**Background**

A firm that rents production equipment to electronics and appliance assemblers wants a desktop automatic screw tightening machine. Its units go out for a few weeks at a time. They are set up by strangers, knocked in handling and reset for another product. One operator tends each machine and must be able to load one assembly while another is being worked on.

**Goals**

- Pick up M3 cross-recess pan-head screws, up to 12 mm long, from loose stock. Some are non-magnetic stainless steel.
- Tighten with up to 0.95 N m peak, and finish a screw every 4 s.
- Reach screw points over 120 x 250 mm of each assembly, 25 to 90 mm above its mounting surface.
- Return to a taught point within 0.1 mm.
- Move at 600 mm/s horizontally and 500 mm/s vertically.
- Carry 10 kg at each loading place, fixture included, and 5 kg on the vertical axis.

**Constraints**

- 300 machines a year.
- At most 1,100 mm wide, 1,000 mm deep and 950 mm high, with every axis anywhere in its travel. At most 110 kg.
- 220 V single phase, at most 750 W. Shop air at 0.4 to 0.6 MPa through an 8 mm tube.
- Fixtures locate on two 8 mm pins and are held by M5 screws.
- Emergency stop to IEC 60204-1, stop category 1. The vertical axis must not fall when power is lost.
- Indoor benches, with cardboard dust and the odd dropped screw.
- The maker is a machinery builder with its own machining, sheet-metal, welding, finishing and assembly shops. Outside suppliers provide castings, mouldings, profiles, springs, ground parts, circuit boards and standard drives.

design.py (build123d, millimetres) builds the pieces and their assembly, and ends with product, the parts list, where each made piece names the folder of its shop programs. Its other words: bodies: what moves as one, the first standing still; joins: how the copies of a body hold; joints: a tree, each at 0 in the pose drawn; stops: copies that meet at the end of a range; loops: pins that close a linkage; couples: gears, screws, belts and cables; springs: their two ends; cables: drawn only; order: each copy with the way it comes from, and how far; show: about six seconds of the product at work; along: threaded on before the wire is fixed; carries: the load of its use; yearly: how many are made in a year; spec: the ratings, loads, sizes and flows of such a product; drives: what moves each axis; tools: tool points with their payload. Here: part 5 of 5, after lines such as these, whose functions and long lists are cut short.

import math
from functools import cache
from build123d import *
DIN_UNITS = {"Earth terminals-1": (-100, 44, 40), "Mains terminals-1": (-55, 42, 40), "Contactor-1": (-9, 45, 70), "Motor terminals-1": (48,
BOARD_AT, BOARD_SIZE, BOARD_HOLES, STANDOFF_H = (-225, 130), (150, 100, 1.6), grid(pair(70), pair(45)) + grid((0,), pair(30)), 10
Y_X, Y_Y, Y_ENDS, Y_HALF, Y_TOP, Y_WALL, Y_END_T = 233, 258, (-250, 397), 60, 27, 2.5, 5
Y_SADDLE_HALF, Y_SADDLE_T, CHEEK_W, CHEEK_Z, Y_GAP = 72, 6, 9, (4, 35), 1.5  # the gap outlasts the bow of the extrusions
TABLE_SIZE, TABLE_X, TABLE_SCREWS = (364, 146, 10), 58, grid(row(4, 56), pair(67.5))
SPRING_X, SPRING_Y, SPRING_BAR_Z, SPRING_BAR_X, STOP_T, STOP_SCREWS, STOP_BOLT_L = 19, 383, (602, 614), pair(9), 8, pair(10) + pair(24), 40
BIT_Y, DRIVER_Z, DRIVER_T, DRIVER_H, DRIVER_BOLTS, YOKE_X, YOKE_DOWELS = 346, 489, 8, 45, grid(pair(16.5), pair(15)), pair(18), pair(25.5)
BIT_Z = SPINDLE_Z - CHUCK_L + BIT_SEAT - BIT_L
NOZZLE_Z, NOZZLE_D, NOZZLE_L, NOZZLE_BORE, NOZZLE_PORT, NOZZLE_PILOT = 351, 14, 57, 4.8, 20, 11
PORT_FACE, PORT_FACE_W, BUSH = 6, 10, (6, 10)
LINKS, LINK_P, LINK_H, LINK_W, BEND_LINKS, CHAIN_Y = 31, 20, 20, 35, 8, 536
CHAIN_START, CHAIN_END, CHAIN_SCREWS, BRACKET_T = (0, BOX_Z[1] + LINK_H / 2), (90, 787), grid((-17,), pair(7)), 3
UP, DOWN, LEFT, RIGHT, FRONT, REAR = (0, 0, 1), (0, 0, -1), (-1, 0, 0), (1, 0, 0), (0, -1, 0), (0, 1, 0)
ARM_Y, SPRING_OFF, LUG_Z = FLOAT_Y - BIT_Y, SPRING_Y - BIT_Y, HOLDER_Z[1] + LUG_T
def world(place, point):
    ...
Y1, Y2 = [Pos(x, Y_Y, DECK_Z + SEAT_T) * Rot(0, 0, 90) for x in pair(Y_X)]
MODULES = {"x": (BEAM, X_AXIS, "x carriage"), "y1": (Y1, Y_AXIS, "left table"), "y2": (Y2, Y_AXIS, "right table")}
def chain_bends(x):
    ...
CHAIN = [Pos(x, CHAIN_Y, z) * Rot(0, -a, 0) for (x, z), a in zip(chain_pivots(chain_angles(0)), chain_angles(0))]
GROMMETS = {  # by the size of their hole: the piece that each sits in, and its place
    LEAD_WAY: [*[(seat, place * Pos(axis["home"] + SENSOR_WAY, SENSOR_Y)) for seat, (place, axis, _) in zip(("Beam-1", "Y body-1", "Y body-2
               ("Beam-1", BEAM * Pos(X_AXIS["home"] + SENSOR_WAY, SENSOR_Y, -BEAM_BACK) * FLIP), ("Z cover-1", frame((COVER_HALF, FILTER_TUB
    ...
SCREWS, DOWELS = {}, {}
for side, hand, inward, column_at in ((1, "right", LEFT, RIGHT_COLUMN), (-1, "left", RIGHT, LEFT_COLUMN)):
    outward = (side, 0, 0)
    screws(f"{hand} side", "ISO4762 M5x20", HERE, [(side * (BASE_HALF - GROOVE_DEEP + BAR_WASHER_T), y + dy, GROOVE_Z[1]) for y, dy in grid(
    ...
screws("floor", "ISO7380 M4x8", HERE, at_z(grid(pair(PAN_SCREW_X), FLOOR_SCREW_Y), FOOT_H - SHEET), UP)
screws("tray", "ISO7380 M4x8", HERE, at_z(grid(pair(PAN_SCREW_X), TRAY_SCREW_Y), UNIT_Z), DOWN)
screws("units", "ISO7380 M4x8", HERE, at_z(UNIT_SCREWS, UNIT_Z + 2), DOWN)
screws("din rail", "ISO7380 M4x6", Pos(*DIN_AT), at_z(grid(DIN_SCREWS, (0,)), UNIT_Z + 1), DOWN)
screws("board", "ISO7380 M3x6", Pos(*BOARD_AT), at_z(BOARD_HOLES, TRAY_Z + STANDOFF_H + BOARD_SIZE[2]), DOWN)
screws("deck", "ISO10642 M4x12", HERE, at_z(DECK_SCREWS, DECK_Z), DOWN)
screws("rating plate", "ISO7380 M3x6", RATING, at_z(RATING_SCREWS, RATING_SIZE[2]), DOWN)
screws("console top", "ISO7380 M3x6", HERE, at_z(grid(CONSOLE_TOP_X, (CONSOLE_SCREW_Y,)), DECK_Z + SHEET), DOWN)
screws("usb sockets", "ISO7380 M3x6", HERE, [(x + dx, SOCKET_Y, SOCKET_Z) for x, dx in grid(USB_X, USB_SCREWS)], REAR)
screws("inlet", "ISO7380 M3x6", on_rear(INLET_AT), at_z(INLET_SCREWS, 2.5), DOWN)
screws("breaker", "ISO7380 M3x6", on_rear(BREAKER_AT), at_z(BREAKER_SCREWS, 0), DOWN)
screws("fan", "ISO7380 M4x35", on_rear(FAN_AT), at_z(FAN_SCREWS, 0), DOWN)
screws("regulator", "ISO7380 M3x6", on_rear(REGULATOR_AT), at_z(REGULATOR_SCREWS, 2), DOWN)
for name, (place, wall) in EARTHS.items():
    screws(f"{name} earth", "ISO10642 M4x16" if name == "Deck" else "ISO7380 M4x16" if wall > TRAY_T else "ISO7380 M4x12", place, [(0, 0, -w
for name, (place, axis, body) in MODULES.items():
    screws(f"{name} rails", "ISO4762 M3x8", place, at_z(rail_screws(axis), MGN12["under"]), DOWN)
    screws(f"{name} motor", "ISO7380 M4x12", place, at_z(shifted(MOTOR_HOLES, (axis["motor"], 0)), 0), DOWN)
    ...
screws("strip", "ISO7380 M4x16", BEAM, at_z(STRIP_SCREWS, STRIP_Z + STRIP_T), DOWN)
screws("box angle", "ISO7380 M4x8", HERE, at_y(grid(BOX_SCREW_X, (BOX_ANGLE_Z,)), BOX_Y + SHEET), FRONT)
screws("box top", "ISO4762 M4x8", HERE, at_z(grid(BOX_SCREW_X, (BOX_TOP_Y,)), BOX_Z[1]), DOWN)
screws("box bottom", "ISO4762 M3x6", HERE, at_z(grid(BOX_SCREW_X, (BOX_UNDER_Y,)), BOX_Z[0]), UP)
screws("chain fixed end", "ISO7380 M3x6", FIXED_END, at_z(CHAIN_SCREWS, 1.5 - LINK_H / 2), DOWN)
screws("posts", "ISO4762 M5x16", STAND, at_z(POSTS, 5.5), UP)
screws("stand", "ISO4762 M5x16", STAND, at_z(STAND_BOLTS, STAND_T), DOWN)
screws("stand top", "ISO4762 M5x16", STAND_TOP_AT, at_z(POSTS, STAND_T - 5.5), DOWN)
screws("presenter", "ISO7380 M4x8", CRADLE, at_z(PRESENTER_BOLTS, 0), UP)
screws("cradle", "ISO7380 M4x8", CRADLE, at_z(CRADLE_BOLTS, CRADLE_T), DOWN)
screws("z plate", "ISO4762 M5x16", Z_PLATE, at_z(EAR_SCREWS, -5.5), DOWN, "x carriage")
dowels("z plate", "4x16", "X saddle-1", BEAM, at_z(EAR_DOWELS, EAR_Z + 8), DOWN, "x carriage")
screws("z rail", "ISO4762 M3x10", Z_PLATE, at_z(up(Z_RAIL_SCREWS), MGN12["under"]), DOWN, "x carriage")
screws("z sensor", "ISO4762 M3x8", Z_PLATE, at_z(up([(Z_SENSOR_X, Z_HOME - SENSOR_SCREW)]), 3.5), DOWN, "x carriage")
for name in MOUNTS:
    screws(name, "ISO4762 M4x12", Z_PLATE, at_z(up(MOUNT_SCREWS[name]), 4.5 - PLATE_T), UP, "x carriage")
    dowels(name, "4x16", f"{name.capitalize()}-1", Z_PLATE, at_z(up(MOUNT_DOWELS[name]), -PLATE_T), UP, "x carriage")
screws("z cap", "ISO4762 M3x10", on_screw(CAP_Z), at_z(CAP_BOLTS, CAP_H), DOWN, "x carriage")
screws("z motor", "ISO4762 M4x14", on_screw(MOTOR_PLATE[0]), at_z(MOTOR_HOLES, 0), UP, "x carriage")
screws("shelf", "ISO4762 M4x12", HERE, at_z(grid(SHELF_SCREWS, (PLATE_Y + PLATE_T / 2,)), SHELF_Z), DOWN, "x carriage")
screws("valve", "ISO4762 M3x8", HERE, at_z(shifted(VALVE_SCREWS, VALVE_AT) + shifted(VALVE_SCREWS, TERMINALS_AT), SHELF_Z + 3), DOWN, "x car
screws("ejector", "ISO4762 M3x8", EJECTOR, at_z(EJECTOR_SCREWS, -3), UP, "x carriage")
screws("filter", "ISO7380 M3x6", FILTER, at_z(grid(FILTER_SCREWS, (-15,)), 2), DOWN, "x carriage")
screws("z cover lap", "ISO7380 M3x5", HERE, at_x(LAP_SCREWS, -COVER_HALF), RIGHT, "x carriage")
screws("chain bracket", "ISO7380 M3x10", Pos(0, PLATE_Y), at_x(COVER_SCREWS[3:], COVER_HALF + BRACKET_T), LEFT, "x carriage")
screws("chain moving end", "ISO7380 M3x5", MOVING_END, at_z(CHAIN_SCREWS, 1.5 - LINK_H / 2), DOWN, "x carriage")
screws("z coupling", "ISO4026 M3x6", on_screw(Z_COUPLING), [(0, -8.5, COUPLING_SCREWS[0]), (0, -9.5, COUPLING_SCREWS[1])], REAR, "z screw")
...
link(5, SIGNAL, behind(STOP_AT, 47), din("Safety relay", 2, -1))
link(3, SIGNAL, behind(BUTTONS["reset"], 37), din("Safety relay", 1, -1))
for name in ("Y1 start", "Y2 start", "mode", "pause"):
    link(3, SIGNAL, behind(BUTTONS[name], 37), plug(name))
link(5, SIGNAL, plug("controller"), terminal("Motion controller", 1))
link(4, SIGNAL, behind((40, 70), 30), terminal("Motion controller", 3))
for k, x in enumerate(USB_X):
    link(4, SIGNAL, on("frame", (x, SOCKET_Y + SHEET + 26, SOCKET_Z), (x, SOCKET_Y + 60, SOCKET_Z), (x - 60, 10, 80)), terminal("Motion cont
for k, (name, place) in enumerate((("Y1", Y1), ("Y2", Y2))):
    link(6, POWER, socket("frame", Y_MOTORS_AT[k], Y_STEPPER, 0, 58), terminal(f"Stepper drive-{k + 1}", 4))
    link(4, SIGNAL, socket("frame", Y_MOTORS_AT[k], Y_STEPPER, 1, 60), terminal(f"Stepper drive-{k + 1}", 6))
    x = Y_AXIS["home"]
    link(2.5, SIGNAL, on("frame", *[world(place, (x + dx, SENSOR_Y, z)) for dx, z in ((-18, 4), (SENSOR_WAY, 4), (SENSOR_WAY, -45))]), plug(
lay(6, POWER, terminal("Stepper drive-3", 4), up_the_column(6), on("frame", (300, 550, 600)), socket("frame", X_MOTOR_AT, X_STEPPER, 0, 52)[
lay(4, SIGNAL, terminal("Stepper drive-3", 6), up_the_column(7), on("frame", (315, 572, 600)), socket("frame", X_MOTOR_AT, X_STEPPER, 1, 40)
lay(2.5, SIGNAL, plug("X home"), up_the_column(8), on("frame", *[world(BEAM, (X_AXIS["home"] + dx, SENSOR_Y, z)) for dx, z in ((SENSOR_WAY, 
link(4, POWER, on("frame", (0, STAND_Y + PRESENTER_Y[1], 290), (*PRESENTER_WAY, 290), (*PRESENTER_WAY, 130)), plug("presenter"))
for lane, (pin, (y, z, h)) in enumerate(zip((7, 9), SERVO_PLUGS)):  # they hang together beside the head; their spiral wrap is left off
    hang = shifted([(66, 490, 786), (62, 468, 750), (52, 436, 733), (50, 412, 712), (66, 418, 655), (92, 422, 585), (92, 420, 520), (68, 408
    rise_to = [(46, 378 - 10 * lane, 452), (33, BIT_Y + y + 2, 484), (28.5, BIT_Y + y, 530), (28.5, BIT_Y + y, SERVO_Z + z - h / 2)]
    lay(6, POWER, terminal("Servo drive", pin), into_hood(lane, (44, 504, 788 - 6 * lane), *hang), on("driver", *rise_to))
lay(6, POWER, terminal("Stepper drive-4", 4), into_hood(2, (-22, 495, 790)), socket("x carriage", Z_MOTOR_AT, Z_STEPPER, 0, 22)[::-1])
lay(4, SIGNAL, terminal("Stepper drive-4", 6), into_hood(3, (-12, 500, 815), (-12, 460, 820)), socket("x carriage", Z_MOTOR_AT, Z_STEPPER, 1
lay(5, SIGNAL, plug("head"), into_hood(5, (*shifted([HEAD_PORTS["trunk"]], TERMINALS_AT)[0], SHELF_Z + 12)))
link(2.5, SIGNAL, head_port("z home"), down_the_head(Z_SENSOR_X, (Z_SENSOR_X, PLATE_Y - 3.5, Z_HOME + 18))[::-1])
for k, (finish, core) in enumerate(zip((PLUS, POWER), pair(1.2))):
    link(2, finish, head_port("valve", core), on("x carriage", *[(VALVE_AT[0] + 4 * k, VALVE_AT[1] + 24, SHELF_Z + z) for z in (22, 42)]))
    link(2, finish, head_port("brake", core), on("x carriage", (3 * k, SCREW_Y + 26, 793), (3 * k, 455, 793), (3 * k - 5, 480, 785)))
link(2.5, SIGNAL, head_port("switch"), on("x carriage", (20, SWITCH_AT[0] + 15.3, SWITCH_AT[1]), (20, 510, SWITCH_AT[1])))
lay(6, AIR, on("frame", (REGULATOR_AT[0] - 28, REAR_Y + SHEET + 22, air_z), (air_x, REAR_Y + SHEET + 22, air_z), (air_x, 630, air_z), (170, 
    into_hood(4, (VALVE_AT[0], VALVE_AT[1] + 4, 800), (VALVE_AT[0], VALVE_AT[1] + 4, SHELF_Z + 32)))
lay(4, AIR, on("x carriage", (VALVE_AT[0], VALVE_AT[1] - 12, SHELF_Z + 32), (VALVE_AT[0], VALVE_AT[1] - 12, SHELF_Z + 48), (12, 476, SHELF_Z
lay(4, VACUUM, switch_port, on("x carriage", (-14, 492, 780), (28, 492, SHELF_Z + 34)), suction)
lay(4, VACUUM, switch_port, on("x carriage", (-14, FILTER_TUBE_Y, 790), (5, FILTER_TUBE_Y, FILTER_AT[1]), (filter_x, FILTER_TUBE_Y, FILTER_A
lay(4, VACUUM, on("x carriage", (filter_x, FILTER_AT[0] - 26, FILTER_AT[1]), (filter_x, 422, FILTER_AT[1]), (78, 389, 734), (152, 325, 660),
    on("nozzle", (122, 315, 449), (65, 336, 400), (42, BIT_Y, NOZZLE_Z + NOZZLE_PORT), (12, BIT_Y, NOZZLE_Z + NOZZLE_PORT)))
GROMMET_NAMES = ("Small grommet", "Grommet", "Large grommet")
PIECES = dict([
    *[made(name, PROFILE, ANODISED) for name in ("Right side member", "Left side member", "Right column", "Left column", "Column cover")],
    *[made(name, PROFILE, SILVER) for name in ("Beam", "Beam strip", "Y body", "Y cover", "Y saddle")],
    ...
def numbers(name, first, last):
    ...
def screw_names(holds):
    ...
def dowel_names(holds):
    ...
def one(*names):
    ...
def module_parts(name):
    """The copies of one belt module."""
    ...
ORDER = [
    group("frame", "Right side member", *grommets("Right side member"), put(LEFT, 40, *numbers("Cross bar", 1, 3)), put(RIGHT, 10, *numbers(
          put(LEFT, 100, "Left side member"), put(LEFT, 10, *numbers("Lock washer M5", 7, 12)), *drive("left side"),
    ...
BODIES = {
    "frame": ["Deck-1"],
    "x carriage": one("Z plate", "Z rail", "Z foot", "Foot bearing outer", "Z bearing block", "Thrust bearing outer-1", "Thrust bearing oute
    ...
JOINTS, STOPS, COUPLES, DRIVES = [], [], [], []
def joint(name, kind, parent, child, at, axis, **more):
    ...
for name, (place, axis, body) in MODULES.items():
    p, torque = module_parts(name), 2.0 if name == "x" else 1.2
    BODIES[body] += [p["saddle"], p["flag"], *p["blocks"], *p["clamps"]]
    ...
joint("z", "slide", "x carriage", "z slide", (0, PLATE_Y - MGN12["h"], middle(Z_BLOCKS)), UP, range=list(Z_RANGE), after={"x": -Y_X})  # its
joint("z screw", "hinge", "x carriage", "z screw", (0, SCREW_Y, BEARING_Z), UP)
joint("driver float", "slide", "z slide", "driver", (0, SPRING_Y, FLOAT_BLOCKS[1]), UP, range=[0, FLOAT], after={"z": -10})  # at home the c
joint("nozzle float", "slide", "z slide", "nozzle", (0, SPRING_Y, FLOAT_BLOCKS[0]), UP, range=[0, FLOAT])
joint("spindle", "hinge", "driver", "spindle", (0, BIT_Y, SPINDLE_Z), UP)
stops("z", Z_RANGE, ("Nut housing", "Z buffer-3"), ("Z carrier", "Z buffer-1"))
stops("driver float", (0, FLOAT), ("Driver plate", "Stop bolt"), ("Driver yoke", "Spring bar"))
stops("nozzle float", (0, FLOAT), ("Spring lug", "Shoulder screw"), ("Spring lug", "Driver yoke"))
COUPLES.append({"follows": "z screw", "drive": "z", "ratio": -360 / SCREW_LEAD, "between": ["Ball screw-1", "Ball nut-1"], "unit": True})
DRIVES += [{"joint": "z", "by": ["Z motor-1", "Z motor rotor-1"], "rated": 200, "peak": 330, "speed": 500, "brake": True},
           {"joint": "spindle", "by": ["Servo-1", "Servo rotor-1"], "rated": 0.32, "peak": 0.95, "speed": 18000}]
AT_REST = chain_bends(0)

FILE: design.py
for k, (place, bend) in enumerate(zip(CHAIN, AT_REST), 1):  # a link bends 30 degrees one way, and the other way only by its camber
    BODIES[f"link {k}"] = [f"Chain link-{k}"]
    joint(f"chain {k}", "hinge", f"link {k - 1}" if k > 1 else "frame", f"link {k}", world(place, (0, 0, 0)), FRONT, range=[(-2 if k > 1 else 0) - bend, 30 - bend], limp=True)
for sets, names in ((SCREWS, screw_names), (DOWELS, dowel_names)):
    for holds, (_, body, *_) in sets.items():
        if body != "frame":
            BODIES[body] += names(holds)


def traverse(start, end, **tables):
    """The head runs along the beam and the chain rolls with it."""
    count = round(2 * abs(end - start) / LINK_P)
    for k in range(1, count + 1):
        x = start + (end - start) * k / count
        chain = {f"chain {n}": round(a - b, 3) for n, (a, b) in enumerate(zip(chain_bends(x), AT_REST), 1) if n != LINKS - 2}
        yield {"move": {"x": round(x, 2), **{name: round(a + (b - a) * k / count, 2) for name, (a, b) in tables.items()}, **chain}, "seconds": 0.03, "steady": True}


def pick(turns):
    """A screw of up to 16 then clears the presenter."""
    return [{"move": {"z": -20.5, "spindle": 360 * turns}, "seconds": 0.4}, {"move": {"z": 0}, "seconds": 0.3}]


def tighten(turns):
    return [{"move": {"z": -97}, "seconds": 0.4}, {"move": {"z": -110, "spindle": 360 * turns}, "seconds": 0.6, "steady": True}, {"move": {"z": 0}, "seconds": 0.4}]


product = {
    "name": "Desktop screw-driving robot",
    "yearly": 300,
    "pieces": PIECES,
    "bodies": BODIES,
    "joins": [
        *[[name, seat, "press"] for holds, (*_, seat) in DOWELS.items() for name in dowel_names(holds)],  # the ISO 2338 pins are m6 in reamed holes, drawn at their nominal size
        *[[name, "Tray-1", "press"] for name in numbers("Standoff", 1, len(BOARD_HOLES))],
        # Grommets are squeezed in and catch by their lips
        *[[f"{name}-{k}", seat, "press"] for name, places in zip(GROMMET_NAMES, GROMMETS.values()) for k, (seat, _) in enumerate(places, 1)],
        *[[f"Clinch nut M{size}-{k}", sheet, "press"] for size, places in CLINCHED.items() for k, (sheet, _) in enumerate(places, 1)],
        *[[name, "DIN rail-1", "clamp"] for name in DIN_UNITS],
        *[[f"Locating pin-{k}", f"Table-{(k + 1) // 2}", "press"] for k in range(1, 5)],
        *[[*one(a, b), "weld"] for a, b in (("Console face", "Right skirt"), ("Console face", "Left skirt"), ("Socket plate", "Right skirt"), ("Socket plate", "Left skirt"),
                                           ("Console floor", "Right skirt"), ("Console floor", "Left skirt"), ("Z cover", "Z cover top"),
                                           ("Beam box", "Box end-1"), ("Beam box", "Box end-2"))],
        *[[p["outer"], p["motor_block"], "press"] for p in map(module_parts, MODULES)], *[[name, "Spindle-1", "press"] for name in numbers("Spindle bearing inner", 1, 2)],
        ["Foot bearing inner-1", "Ball screw-1", "press"], ["Bit bush-1", "Nozzle-1", "press"],
        *[[f"Z buffer-{k}", "Z bearing block-1" if k < 3 else "Z foot-1", "glue"] for k in range(1, 5)],
        ["Mains switch-1", "Socket plate-1", "snap"], ["Vacuum switch-1", "Z cover-1", "snap"], ["E-clip-1", "Spindle-1", "snap"], ["Cable tie-1", "Left column-1", "tie"],
    ],
    "joints": JOINTS,
    "stops": STOPS,
    "couples": COUPLES,
    "loops": [{"between": ["x carriage", f"link {LINKS}"], "type": "slot", "along": list(RIGHT), "at": [CHAIN_END[0], CHAIN_Y, CHAIN_END[1]], "axis": list(REAR)}],
    "springs": [{"copy": "Driver spring-1", "from": ["z slide", [-SPRING_X, SPRING_Y, SPRING_BAR_Z[0]]], "to": ["driver", [-SPRING_X, SPRING_Y, DRIVER_Z]]},
                {"copy": "Nozzle spring-1", "from": ["z slide", [SPRING_X, SPRING_Y, SPRING_BAR_Z[0]]], "to": ["nozzle", [SPRING_X, SPRING_Y, LUG_Z]]}],
    "drives": DRIVES,
    "tools": [{"on": "Bit-1", "at": [0, BIT_Y, BIT_Z], "payload_kg": 5},
              *[{"on": f"Table-{k}", "at": world(y, (TABLE_X, 0, CHEEK_Z[1] + TABLE_SIZE[2])), "payload_kg": 10} for k, y in ((1, Y1), (2, Y2))]],
    "carries": [{"on": [f"Table-{k}"], "newtons": 100} for k in (1, 2)],
    "cables": CABLES,
    "order": ORDER,
    "show": [*pick(1), *traverse(0, Y_X, y1=(0, -90), y2=(0, 120)), *tighten(6), *traverse(Y_X, 0, y1=(-90, 120), y2=(120, 0)),
             *pick(7), *traverse(0, -Y_X, y2=(0, -90)), *tighten(12), *traverse(-Y_X, 0, y1=(120, 0), y2=(-90, 0))],
    "spec": {"grams": 85000, "size": [939, 872, 830], "volts": 220, "watts": 750,
             "loads": [{"joint": "spindle", "newton_metres": 0.95}, {"on": "Bit-1", "newtons": 43, "way": list(UP)}],
             # 0.8 bar below the atmosphere, not above it
             "flows": [{"of": "air", "bar": 0.8, "in": [0, BIT_Y, NOZZLE_Z + 1.8], "out": [PORT_FACE + 1, BIT_Y, NOZZLE_Z + NOZZLE_PORT], "bore": 0.8}]},
}
